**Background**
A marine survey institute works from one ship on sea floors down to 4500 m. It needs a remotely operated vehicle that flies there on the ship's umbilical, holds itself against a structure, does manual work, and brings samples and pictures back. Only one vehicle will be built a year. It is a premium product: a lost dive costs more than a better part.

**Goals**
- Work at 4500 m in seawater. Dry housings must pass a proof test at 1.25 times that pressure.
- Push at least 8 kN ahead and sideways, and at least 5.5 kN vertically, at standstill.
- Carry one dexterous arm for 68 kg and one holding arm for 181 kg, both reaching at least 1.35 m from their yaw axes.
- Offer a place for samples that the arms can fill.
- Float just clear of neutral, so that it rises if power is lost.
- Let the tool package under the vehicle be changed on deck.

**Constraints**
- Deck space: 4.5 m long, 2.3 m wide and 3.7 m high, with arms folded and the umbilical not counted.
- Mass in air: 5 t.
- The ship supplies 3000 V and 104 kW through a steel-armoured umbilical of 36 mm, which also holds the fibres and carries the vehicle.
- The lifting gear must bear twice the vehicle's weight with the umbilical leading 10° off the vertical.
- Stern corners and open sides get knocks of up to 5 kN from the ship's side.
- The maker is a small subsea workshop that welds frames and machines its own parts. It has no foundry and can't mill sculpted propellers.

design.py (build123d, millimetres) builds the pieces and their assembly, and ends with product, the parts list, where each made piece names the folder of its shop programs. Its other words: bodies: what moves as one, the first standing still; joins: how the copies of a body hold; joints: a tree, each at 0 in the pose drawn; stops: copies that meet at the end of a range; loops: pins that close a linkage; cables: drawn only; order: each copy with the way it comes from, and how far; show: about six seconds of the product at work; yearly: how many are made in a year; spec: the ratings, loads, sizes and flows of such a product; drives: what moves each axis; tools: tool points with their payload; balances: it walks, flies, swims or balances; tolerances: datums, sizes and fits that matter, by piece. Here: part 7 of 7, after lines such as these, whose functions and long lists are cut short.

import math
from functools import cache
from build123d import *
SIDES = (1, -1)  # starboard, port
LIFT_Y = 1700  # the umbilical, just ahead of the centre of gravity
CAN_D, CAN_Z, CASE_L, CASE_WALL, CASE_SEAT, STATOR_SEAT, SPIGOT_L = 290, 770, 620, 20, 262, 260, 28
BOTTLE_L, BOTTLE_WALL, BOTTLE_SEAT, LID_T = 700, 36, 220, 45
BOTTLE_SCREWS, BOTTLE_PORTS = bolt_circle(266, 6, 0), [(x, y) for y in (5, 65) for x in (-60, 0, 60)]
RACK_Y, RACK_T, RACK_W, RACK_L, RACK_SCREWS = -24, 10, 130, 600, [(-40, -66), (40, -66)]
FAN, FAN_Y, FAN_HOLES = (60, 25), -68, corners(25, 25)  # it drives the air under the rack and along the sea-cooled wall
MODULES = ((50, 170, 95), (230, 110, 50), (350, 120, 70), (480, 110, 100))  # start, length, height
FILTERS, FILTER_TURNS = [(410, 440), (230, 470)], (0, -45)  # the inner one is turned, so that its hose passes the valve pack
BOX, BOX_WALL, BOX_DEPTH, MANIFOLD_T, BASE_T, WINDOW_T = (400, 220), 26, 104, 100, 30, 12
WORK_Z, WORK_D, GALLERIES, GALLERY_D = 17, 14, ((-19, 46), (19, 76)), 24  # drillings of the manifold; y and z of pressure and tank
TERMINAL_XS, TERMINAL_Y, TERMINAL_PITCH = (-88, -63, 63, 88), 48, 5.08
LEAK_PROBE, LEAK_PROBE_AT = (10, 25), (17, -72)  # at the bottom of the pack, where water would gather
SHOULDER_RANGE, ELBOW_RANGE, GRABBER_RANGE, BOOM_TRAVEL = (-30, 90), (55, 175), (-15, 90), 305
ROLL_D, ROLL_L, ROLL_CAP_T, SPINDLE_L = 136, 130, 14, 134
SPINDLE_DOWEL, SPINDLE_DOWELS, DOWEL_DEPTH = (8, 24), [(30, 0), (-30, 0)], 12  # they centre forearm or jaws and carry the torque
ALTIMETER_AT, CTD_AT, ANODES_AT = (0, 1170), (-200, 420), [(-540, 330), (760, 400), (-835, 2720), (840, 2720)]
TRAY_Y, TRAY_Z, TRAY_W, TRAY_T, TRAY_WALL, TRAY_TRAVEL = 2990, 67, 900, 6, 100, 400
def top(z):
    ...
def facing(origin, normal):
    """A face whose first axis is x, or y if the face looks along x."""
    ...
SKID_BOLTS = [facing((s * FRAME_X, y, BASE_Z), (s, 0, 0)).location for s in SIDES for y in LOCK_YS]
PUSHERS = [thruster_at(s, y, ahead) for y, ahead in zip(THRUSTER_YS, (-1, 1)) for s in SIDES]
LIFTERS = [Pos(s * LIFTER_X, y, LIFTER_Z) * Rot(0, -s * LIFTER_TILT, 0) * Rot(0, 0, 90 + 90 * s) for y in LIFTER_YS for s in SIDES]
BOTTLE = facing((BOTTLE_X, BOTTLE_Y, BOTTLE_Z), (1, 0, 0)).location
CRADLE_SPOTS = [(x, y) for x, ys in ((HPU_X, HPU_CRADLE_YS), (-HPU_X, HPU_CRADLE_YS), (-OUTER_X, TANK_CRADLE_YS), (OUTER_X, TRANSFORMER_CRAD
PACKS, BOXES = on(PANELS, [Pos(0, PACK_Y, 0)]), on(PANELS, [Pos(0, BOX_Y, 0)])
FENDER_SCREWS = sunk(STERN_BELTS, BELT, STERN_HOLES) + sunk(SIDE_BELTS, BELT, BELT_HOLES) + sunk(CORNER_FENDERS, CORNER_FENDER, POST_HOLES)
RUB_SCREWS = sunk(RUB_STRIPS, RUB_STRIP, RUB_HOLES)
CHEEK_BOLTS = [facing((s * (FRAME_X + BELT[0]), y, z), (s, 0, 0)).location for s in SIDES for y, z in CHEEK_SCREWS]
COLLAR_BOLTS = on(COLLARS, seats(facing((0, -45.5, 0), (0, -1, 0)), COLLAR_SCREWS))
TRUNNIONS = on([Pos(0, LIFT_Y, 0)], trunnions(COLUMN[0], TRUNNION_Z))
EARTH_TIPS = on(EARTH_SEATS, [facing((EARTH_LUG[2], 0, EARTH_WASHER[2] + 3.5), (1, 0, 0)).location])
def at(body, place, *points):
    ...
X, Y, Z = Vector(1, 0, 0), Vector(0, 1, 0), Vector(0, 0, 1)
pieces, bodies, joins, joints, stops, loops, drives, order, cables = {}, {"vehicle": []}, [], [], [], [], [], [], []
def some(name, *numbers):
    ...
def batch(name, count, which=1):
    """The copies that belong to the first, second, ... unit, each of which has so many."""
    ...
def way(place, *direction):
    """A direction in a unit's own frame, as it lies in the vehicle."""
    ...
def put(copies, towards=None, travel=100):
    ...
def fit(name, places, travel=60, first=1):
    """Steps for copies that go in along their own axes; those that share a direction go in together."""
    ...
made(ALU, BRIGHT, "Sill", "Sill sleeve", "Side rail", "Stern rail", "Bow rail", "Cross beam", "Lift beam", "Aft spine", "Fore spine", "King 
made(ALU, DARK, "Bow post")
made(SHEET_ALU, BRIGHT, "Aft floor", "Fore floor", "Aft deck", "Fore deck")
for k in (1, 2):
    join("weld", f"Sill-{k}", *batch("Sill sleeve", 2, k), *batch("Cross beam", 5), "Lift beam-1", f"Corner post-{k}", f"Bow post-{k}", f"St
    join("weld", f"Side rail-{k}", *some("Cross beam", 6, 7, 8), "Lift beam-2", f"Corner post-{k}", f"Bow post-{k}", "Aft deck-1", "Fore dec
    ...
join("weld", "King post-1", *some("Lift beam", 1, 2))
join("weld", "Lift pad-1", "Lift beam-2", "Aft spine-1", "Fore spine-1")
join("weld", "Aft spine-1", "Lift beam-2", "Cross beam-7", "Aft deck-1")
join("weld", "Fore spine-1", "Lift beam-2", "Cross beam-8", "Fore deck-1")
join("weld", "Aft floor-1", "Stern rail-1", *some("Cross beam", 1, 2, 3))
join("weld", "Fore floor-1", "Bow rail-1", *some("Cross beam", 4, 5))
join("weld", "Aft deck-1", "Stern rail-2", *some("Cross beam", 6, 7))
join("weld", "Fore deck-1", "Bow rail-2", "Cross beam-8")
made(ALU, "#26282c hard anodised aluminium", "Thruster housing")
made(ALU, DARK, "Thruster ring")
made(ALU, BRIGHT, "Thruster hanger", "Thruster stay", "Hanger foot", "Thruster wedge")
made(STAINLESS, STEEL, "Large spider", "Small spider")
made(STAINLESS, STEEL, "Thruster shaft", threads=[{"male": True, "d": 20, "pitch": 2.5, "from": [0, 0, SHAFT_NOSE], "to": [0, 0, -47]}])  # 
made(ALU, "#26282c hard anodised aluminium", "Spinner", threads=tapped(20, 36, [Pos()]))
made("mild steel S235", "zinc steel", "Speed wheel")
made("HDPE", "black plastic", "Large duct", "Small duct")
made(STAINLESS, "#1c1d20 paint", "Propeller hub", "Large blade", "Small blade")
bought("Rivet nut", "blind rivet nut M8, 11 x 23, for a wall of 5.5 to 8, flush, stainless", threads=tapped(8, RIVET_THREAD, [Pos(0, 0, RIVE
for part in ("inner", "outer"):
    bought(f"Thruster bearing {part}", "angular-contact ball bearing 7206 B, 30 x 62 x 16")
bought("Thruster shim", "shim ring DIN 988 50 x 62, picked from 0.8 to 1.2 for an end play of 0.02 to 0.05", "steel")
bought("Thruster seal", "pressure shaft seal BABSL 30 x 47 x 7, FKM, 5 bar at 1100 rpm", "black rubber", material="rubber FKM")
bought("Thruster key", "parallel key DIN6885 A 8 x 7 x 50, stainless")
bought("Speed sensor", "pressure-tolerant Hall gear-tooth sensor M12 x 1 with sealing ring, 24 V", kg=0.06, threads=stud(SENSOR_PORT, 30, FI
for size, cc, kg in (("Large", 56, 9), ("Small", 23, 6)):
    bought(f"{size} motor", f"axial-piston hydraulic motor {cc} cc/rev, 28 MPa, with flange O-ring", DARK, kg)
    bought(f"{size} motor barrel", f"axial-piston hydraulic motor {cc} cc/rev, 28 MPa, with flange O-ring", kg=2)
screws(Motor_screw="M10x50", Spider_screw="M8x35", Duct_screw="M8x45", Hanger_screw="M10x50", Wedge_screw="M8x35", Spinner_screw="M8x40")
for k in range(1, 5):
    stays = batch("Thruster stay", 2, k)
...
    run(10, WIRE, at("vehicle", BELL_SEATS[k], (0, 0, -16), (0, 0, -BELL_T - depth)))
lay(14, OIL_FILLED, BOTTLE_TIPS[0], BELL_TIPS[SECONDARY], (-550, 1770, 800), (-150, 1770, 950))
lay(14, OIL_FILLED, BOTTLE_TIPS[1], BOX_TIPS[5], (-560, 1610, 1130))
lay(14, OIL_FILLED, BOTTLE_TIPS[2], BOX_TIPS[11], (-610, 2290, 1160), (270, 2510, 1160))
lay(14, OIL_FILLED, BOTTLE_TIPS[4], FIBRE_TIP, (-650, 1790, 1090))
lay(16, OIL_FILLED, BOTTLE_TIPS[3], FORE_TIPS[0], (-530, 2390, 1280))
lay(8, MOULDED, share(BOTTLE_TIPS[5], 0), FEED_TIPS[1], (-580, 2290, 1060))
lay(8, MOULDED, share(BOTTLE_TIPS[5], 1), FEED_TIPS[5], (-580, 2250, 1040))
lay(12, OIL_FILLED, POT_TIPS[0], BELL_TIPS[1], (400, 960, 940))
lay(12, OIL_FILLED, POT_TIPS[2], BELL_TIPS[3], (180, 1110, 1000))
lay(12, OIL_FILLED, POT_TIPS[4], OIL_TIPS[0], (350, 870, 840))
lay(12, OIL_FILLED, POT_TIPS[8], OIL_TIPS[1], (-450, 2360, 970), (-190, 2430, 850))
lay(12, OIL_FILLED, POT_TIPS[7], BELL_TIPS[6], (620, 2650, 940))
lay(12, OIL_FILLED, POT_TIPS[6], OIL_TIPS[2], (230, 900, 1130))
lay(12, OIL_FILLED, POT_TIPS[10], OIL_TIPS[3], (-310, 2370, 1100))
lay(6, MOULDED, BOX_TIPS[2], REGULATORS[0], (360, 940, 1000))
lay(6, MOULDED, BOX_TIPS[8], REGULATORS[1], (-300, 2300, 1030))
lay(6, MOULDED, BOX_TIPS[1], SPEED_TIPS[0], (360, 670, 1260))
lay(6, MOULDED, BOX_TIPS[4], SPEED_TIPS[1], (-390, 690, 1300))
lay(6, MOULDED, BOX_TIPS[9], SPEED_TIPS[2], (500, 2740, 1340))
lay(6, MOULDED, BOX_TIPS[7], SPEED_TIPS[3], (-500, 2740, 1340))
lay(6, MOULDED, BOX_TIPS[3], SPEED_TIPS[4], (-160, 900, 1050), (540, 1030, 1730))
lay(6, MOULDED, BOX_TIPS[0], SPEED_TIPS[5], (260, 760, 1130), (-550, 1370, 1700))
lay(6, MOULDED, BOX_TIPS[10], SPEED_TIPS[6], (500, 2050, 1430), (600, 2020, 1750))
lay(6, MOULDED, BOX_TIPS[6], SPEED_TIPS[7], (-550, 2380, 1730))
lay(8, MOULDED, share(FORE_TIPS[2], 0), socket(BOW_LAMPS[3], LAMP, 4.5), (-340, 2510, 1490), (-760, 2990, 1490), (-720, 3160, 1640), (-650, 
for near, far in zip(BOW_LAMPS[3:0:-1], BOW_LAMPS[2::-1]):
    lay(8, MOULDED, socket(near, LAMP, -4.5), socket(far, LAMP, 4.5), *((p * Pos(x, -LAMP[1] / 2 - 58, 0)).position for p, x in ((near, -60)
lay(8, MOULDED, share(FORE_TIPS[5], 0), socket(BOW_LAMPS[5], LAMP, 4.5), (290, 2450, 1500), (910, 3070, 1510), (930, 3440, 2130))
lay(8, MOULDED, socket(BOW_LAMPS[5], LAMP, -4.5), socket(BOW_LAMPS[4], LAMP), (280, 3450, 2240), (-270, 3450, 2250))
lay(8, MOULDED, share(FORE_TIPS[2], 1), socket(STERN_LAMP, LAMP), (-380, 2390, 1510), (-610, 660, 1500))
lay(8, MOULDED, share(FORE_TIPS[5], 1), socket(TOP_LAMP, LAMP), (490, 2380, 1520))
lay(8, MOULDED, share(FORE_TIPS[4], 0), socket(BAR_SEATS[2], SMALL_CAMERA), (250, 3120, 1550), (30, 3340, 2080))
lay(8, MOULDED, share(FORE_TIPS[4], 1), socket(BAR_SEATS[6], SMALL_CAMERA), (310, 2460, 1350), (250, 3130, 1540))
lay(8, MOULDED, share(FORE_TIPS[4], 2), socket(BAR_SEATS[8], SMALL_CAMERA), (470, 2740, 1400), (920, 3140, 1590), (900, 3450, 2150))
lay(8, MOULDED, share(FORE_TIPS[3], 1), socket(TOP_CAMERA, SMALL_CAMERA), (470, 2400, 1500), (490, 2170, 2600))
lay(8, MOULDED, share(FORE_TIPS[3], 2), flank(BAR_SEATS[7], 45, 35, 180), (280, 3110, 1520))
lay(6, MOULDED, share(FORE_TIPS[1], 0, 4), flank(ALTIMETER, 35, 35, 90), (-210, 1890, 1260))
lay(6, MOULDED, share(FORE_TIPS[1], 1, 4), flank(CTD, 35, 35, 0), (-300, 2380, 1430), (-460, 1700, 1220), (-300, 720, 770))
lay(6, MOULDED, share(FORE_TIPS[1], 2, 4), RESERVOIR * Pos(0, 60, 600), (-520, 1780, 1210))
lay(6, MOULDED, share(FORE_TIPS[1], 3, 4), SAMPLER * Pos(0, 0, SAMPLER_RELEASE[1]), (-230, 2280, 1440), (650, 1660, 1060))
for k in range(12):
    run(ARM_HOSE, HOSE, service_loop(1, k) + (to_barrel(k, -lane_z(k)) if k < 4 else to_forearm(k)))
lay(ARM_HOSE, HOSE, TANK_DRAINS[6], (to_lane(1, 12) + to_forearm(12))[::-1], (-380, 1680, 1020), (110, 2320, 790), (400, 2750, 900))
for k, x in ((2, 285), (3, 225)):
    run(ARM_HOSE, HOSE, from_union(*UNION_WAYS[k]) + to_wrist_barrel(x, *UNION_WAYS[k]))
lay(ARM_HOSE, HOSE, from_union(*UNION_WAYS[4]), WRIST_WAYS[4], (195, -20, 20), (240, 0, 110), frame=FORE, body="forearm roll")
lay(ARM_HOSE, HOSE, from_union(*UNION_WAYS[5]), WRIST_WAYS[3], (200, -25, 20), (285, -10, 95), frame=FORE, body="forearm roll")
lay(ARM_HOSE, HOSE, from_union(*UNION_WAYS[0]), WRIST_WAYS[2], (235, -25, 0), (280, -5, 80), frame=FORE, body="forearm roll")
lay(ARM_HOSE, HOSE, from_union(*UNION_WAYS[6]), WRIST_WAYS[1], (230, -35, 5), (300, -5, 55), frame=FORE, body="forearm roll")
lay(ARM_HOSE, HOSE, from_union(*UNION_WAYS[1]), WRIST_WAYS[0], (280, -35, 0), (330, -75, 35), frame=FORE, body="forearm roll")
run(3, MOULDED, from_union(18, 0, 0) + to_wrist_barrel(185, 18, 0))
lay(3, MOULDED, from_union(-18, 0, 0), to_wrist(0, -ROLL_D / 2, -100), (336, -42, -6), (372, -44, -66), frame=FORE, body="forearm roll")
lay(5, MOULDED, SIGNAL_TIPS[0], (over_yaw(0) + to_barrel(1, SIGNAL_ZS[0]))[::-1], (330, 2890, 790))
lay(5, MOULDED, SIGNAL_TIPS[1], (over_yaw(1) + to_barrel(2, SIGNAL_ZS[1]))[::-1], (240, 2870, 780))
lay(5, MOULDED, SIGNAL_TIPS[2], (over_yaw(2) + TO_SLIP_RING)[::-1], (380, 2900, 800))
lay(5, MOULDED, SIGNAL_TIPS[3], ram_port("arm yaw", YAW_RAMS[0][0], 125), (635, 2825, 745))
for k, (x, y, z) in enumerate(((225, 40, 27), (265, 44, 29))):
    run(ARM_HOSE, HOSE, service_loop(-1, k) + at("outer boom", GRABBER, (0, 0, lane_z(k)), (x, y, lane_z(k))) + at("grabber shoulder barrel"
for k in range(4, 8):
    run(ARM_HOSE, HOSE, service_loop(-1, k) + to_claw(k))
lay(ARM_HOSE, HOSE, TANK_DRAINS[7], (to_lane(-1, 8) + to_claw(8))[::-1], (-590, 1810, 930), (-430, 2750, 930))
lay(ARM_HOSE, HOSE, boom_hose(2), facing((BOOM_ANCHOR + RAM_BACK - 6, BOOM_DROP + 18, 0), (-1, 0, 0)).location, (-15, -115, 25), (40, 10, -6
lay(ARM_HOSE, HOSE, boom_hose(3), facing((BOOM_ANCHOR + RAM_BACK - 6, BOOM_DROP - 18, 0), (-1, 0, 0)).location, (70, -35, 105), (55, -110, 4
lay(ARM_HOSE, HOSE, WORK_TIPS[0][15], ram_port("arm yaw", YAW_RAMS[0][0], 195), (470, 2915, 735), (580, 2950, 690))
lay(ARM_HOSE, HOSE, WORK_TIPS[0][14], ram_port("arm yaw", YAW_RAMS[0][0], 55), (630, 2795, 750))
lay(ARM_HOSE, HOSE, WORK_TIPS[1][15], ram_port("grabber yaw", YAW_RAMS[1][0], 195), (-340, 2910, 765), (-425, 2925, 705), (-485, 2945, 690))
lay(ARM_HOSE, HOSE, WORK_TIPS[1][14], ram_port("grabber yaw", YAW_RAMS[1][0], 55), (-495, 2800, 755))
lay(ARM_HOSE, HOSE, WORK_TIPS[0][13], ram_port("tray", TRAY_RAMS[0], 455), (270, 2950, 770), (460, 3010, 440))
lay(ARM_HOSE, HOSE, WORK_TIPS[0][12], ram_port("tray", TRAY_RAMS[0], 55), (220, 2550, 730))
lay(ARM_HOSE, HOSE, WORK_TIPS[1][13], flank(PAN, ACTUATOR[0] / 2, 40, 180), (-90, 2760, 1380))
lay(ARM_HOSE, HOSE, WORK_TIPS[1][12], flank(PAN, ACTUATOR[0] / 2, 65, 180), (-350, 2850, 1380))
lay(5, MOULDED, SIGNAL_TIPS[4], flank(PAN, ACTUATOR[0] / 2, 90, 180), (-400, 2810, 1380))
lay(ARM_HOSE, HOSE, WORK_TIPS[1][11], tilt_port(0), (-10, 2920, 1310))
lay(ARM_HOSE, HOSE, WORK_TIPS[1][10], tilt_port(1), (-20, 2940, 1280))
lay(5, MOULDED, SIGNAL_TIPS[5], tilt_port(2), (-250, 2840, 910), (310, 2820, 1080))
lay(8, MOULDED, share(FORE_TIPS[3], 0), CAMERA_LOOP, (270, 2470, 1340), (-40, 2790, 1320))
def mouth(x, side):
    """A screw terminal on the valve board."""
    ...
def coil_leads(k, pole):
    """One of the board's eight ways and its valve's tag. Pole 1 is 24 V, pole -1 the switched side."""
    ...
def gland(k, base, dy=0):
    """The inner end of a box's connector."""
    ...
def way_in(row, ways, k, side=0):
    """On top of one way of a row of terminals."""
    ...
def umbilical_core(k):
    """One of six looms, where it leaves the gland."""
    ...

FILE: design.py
for pack, box, (_, base, wall, _) in zip(PACKS, BOXES, (EARTH_TIPS[:4], EARTH_TIPS[4:])):
    # In a thruster pack: the valves' coils
    lay(2, RETURN, *coil_leads(0, -1), (-112, 58, 168), frame=pack)
    lay(2, WIRE, *coil_leads(0, 1), (-112, 58, 164), frame=pack)
    lay(2, RETURN, *coil_leads(1, -1), (-78, 52, 148), frame=pack)
    lay(2, WIRE, *coil_leads(1, 1), (-94, 60, 168), frame=pack)
    lay(2, RETURN, *coil_leads(2, -1), (-70, 60, 164), frame=pack)
    lay(2, WIRE, *coil_leads(2, 1), (-68, 60, 162), frame=pack)
    lay(2, RETURN, *coil_leads(3, -1), (-36, 56, 164), frame=pack)
    lay(2, WIRE, *coil_leads(3, 1), (-34, 58, 166), frame=pack)
    lay(2, RETURN, *coil_leads(4, -1), (34, 56, 160), frame=pack)
    lay(2, WIRE, *coil_leads(4, 1), (34, 56, 156), frame=pack)
    lay(2, RETURN, *coil_leads(5, -1), (78, 64, 168), (92, 40, 156), frame=pack)
    lay(2, WIRE, *coil_leads(5, 1), (68, 60, 162), frame=pack)
    lay(2, RETURN, *coil_leads(6, -1), (106, 56, 168), frame=pack)
    lay(2, WIRE, *coil_leads(6, 1), (104, 62, 174), (106, 50, 158), frame=pack)
    lay(2, RETURN, *coil_leads(7, -1), (118, 56, 178), frame=pack)
    lay(2, WIRE, *coil_leads(7, 1), (110, 58, 192), frame=pack)
    # speed sensors, pressure selector, 24 V, data and leak probe
    lay(3, WIRE, gland(0, MANIFOLD_T), mouth(TERMINAL_XS[3], -1), frame=pack)
    lay(3, WIRE, gland(1, MANIFOLD_T), mouth(TERMINAL_XS[2], -1), (172, -50, 158), frame=pack)
    lay(3, WIRE, gland(3, MANIFOLD_T), mouth(TERMINAL_XS[0], -1), (-168, -80, 158), (-102, -82, 168), frame=pack)
    lay(3, WIRE, gland(4, MANIFOLD_T), mouth(TERMINAL_XS[1], -1), (-154, -12, 154), (-78, -64, 170), frame=pack)
    lay(3, WIRE, gland(2, MANIFOLD_T), mouth(-17, -1), (110, 14, 162), (2, -68, 168), frame=pack)
    lay(4, WIRE, gland(5, MANIFOLD_T, 3), mouth(-17, 1), (-162, 80, 166), (-38, 80, 174), frame=pack)
    lay(3, WIRE, gland(5, MANIFOLD_T, -3), mouth(17, 1), (-152, 76, 164), (0, 82, 170), frame=pack)
    lay(3, WIRE, top(MANIFOLD_T + LEAK_PROBE[1]).location * Pos(*LEAK_PROBE_AT), mouth(17, -1), frame=pack)
    # From a junction box's base to its wall
    lay(3, EARTH, box.inverse() * base * Pos(-1.6, 0), box.inverse() * wall, frame=box)
# In the aft junction box: the 3000 V circuits and earth cross the terminal strip, fibres and thermistor pairs the splice tray
AFT_BOX, FORE_BOX = BOXES
lay(6, WIRE, umbilical_core(0), way_in(0, 10, 8, 1), (-32, 60, 88), frame=AFT_BOX)
lay(6, WIRE, umbilical_core(1), way_in(0, 10, 5, 1), (-40, 48, 96), frame=AFT_BOX)
lay(6, WIRE, umbilical_core(5), way_in(0, 10, 3, 1), (-90, 56, 74), frame=AFT_BOX)
lay(3, EARTH, umbilical_core(4), way_in(0, 10, 1, 1), frame=AFT_BOX)
lay(3, EARTH, way_in(0, 10, 0, -1), AFT_BOX.inverse() * EARTH_TIPS[0], (-118, 8, 72), frame=AFT_BOX)
lay(3, RETURN, umbilical_core(3), way_in(1, 5, 0, 1), frame=AFT_BOX)
lay(3, RETURN, way_in(1, 5, 0, -1), gland(3, BASE_T), frame=AFT_BOX)
lay(4, MOULDED, umbilical_core(2), way_in(1, 5, 2, 1), frame=AFT_BOX)
lay(6, WIRE, way_in(0, 10, 8, -1), gland(0, BASE_T, 3), (112, 4, 98), frame=AFT_BOX)
lay(6, WIRE, way_in(0, 10, 5, -1), gland(1, BASE_T), (100, 8, 90), frame=AFT_BOX)
lay(6, WIRE, way_in(0, 10, 3, -1), gland(2, BASE_T, 3), frame=AFT_BOX)
lay(3, MOULDED, way_in(1, 5, 4, -1), gland(0, BASE_T, -3), frame=AFT_BOX)
lay(3, MOULDED, way_in(1, 5, 2, -1), gland(2, BASE_T, -3), frame=AFT_BOX)
# In the fore one: the feed to dimmer and instrument switch, and their channels to the sockets
lay(4, WIRE, gland(0, BASE_T, 3), way_in(0, 5, 4), frame=FORE_BOX)
lay(4, WIRE, gland(0, BASE_T, -3), way_in(1, 12, 11), frame=FORE_BOX)
lay(3, EARTH, way_in(0, 5, 4, -1), FORE_BOX.inverse() * EARTH_TIPS[4], (20, 12, 66), frame=FORE_BOX)
lay(4, WIRE, way_in(0, 5, 3), gland(2, BASE_T, -3), frame=FORE_BOX)
lay(4, WIRE, way_in(0, 5, 2), gland(2, BASE_T, 3), frame=FORE_BOX)
lay(4, WIRE, way_in(0, 5, 1), gland(5, BASE_T, 3), frame=FORE_BOX)
lay(4, WIRE, way_in(0, 5, 0), gland(5, BASE_T, -3), frame=FORE_BOX)
lay(6, MOULDED, way_in(1, 12, 8), gland(1, BASE_T), (128, -8, 92), frame=FORE_BOX)
lay(6, MOULDED, way_in(1, 12, 4), gland(4, BASE_T), frame=FORE_BOX)
lay(6, MOULDED, way_in(1, 12, 1), gland(3, BASE_T), frame=FORE_BOX)
lay(3, EARTH, EARTH_TIPS[1] * Pos(1.6, 0), EARTH_TIPS[3], (-170, 760, 1240))
lay(3, EARTH, EARTH_TIPS[5] * Pos(1.6, 0), EARTH_TIPS[7], (130, 2360, 1220), (250, 2450, 1300))


def module_top(k, x, part):
    start, length, height = MODULES[k]
    return (x, RACK_Y + height, SPIGOT_L + start + part * length)


# In the bottle: the lid's connectors to the power supply and the multiplexer, a loom from module to module, and the fan
for x, y in BOTTLE_PORTS[:3]:
    run(6, WIRE, at("vehicle", BOTTLE, (x, y, 16 - LID_T), (x, y, SPIGOT_L + MODULES[0][0])))
for (x, y), (k, to_x) in zip(BOTTLE_PORTS[3:], ((0, -40), (1, 0), (0, 40))):
    end = module_top(k, to_x, 0.3)
    run(6, WIRE, at("vehicle", BOTTLE, (x, y, 16 - LID_T), (x, y, SPIGOT_L + 10), (to_x, 92, SPIGOT_L + 42), (to_x, 92, end[2]), end))
for k in range(3):
    a, b = module_top(k, 25, 0.75), module_top(k + 1, 25, 0.25)
    run(6, WIRE, at("vehicle", BOTTLE, a, (25, 95, a[2]), (25, 95, b[2]), b))
for finish, dy, dz in ((WIRE, 0, 0), (RETURN, 5, -5)):
    lay(3, finish, facing((RACK_W / 2, 0, SPIGOT_L + 200 + 2 * dz), (1, 0, 0)).location, facing((FAN[0] / 2, FAN_Y + dy, SPIGOT_L + RACK_L - 12 + dz), (1, 0, 0)).location, (80, -45 + dy, 400), frame=BOTTLE)

# The frame is welded from the sills up; heavy units slide in from the ends, the floats go on last but the skid.
order += [
    put(some("Sill", 1, 2)), *fit("Sill sleeve", SKID_BOLTS), put([*batch("Cross beam", 5), "Lift beam-1"], Z, 200), put(some("Corner post", 1, 2), -Y, 200), put(some("Bow post", 1, 2), Y, 200), put(["Stern rail-1", "Bow rail-1"], Z, 1300),
    put(["Aft floor-1", "Fore floor-1"], Z, 1200), put(["King post-1", *batch("Stanchion", 2), *batch("Guard stanchion", 2), *batch("Can cradle", 8), *batch("Bottle cradle", 2), *batch("Stern cradle", 3), "Pipe post-1", "Sampler post-1"], Z, 1200),
    put([*some("Brace", 1, 2), "Sampler base-1"], Z, 1200), put(["Lift beam-2", "Aft deck-1", "Fore deck-1"], Z, 200), put([*some("Side rail", 1, 2), "Stern rail-2", "Bow rail-2"], Z, 200),
    put(["Aft spine-1", "Fore spine-1", *batch("Hanger pad", 4), *batch("Thruster wedge", 8)], Z, 300), put([*some("Cross beam", 6, 7, 8), "Lift pad-1"], Z, 300), put("@column", Z, 150), put(batch("Column bolt", 8), Z, 900),
    put("@main pump", Y, 2100), put("@boost pump", Y, 2100), put("@transformer", Y, 1200), put("Reservoir-1", -Y, 1700),
    *(put(batch(name, count, k), [Z * 400, X * math.copysign(1200, x)]) for k, (x, _) in enumerate(CRADLE_SPOTS[::2], 1) for name, count in (("Can strap", 2), ("Strap screw", 4))),
    put("@electronics", [Z * 10, -X * 1200]), put(batch("Bottle strap", 2), [Z * 20, -X * 1200]), put(batch("Strap screw", 4, 5), [Z * 300, -X * 1200]),
    put(batch("Compensator", 4), [Z * 400, Y * 25, X * 700]), put(some("Pot screw", *range(5, 13)), [Z * 450, Y * 25, X * 700]),
    put("@bulkhead 1", -Y, 1000), put("@bulkhead 2", Y, 800), put(batch("Bulkhead shim", 4), -X, 1400), *(put(some("Bulkhead screw", k, k + 1), [Z * (30 if k % 4 == 3 else -30), -X * 1400]) for k in (1, 3, 5, 7)),
    put(batch("Compensator", 2, 3), [Z * 10, -X * 600]), put(batch("Pot screw", 4, 4), [Z * 450, -X * 600]), *earth_stud(4, -Y * 800), *earth_stud(8, Y * 600),
    put("CTD probe-1", [Z * 30, -Y * 600]), *(put(f"Anode-{k}", [Z * 30, X * math.copysign(600, x)]) for k, (x, _) in enumerate(ANODES_AT, 1)),
    *(step for k, s in enumerate(SIDES, 1) for step in (put(f"Side guard-{k}", [-Y * 10, X * s * 300]), put(batch("Guard washer", 2, k), [-Y * 20, X * s * 100]), put(batch("Guard screw", 2, k), [-Y * 35, X * s * 100]))),
    *(put(f"@thruster {k}", [X * -math.copysign(40, p.position.X), Y * math.copysign(1000, p.position.Y - LIFT_Y)]) for k, p in enumerate(PUSHERS, 1)),
    put(batch("Hanger screw", 8), [-Z * 450, -Y * 800]), put(batch("Hanger screw", 8, 2), [-Z * 450, Y * 500]),
    *(step for k, p in enumerate(LIFTERS, 1) for step in (put(f"@thruster {k + 4}", way(p, 0, 0, 1), 400), put(batch("Wedge screw", 4, k), way(p, 0, 0, 1), 300))),
    put("@hard lines", [-Y * 15, X * 300]), put(batch("Pipe washer", 2), -Y, 55), put(batch("Pipe screw", 2), -Y, 55), put("Altimeter-1", -Z, 140), put(lamp(7), [-Z * 30, -Y * 400]),
    *(put([f"Filter-{k}", f"Filter indicator-{k}"], [Z * 5 + Y * 20, X * (100 - x), -Y * 600]) for k, (x, _) in enumerate(FILTERS, 1)),
    put(batch("Pot screw", 2), [Z * 250, X * 700]), put("Pot screw-3", [Z * 250, -X * 70, -Y * 700]), put("Pot screw-4", [Z * 250, Y * 25, -X * 190, -Y * 700]),
    put("@stern bottle", [Z * 70, -X * 130, -Y * 400]), put(batch("Stern strap", 3), Z, 170), put(some("Strap screw", *range(21, 27)), [Z * 200, -Y * 400]), put(["Kick plate-1", "Stern bar-1"], -Y, 60), put(batch("Kick screw", 6), -Y, 50),
    put("Sampler band-1", X, 400), put("Sampler top-1", X, 400), put(batch("Sampler screw", 6), [Z * 140, X * 300]), put([*batch("Sample bottle", 6), "Sampler release-1"], [Z * 140, X * 400]),
    put("@pan and tilt", Y, 400), put(some("Actuator screw", 1, 4), [-Z * 30, -X * 20, Y * 400]), put(some("Actuator screw", 2, 3), [-Z * 30, X * 20, Y * 400]), put("@arm", Y, 500), put("@grabber", Y, 500),
    *(put(batch("Arm bolt", 4, k), [Z * 212, -X * s * 330, Y * 600]) for k, s in enumerate(SIDES, 1)), put(batch("Arm nut", 8), -Z, 140), put(batch("Arm valve pack", 2), Y, 300), put(batch("Arm pack screw", 8), [Z * 200, Y * 500]),
    put("@Starboard float", Z, 1000), put("@Port float", Z, 1000), put(batch("Tie rod", 8), Z, 1150), put(batch("Tie washer", 8), Z, 80), put(batch("Tie nut", 8), Z, 80), put(batch("Tie nut", 8, 2), -Z, 50),
    put(batch("Stern belt", 2), -Y, 50), put(["Side belt-1", "Rub strip-1", "Cheek-1"], X, 50), put(["Side belt-2", "Rub strip-2", "Cheek-2"], -X, 50), put("Corner fender-1", X - Y, 50), put("Corner fender-2", -X - Y, 50),
    *fit("Fender screw", FENDER_SCREWS), *fit("Rub screw", RUB_SCREWS), put("@lower light bar", Y, 300), put("@upper light bar", Y, 300), *fit("Cheek washer", CHEEK_BOLTS), *fit("Cheek screw", CHEEK_BOLTS),
    put("@termination", Z, 280), *(put(f"Trunnion screw-{k}", [way(p, 0, 0, 50), Z * 320, way(p, 0, 0, 200)]) for k, p in enumerate(TRUNNIONS, 1)), put("Collar half-1", -Y, 200), put("Collar half-2", [Y * 60, -X * 300]), *fit("Collar screw", COLLAR_BOLTS, 80),
    put("@top rail", Z, 30), put(batch("Foot screw", 4), Z, 40), *(put(batch(f"Trim {name}", count), -Z, 130) for name, count in (("weight", 2), ("washer", 8), ("screw", 8))),
    put("@skid", -Z, 200), *(put(batch("Skid shim", 2, k), [Y * 80, -X * s * 60, -Z * 250, X * s * 300]) for k, s in enumerate(SIDES, 1)),
    *fit("Skid bolt", SKID_BOLTS, 120), *(put(batch("Skid nut", 2, k), [-X * s * 40, -Y * 80, -Z * 250, X * s * 300]) for k, s in enumerate(SIDES, 1))]


def spin(turns):
    return {name: 360 * turns for name in (*THRUSTER_NAMES, "main pump", "boost pump")}


def dowel_holes(size, position, places):
    return {"features": [{"at": place, "size": size, "position": position} for place in places]}


# Each pair of dowels is tight in both its pieces. A base's plates are reamed with their block; spindle, forearm and jaws are interchangeable.
tolerances = {"together": [["Arm base block", "Arm base plate"]],
              "Roll spindle": dowel_holes("H6", 0.01, [(x, y, SPINDLE_L - DOWEL_DEPTH / 2) for x, y in SPINDLE_DOWELS]),
              "Forearm plate": dowel_holes("H7", 0.02, [(x, y, DOWEL_DEPTH / 2) for x, y in SPINDLE_DOWELS]),
              "Jaw body": dowel_holes("H7", 0.02, [(DOWEL_DEPTH / 2, y, x) for x, y in SPINDLE_DOWELS])}

product = {
    "name": "Haima 4500 m work-class ROV", "yearly": 1, "balances": True,
    "pieces": pieces, "bodies": bodies, "joins": joins, "joints": joints, "stops": stops, "loops": loops, "drives": drives, "tools": tools, "order": order, "cables": cables, "tolerances": tolerances,
    "show": [
        {"move": spin(2) | {"tray": TRAY_TRAVEL, "camera pan": -25, "camera tilt": -30, "arm yaw": -25, "arm elbow": 35, "arm jaw": 17, "grabber shoulder": -50, "grabber jaw": 30}, "seconds": 1.5},
        {"move": spin(4) | {"arm shoulder": -62, "arm elbow": 55, "wrist bend": -40, "arm wrist roll": 90, "grabber boom": BOOM_TRAVEL, "grabber yaw": 20, "grabber wrist roll": 90}, "seconds": 1.5},
        {"move": spin(5) | {"arm jaw": 3, "grabber jaw": 4}, "seconds": 0.7},
        {"move": spin(7) | {"arm yaw": 50, "arm shoulder": -38, "arm elbow": 45, "forearm roll": 30, "wrist bend": -50, "camera pan": 10}, "seconds": 1.5},
        {"move": spin(8) | {"arm jaw": 17}, "seconds": 0.8}],
    "spec": {"grams": 5_000_000, "size": [4000, 2100, None], "volts": 3000, "watts": 104_000, "ip": 68,
             "flows": [{"of": "oil", "bar": bar, "in": (pack * Pos(BOX[0] / 2 - 30, y, z)).position, "out": (pack * Pos(30 - BOX[0] / 2, y, z)).position, "bore": 20}
                       for pack in PACKS for (y, z), bar in zip(GALLERIES, (200, 5))]},
}
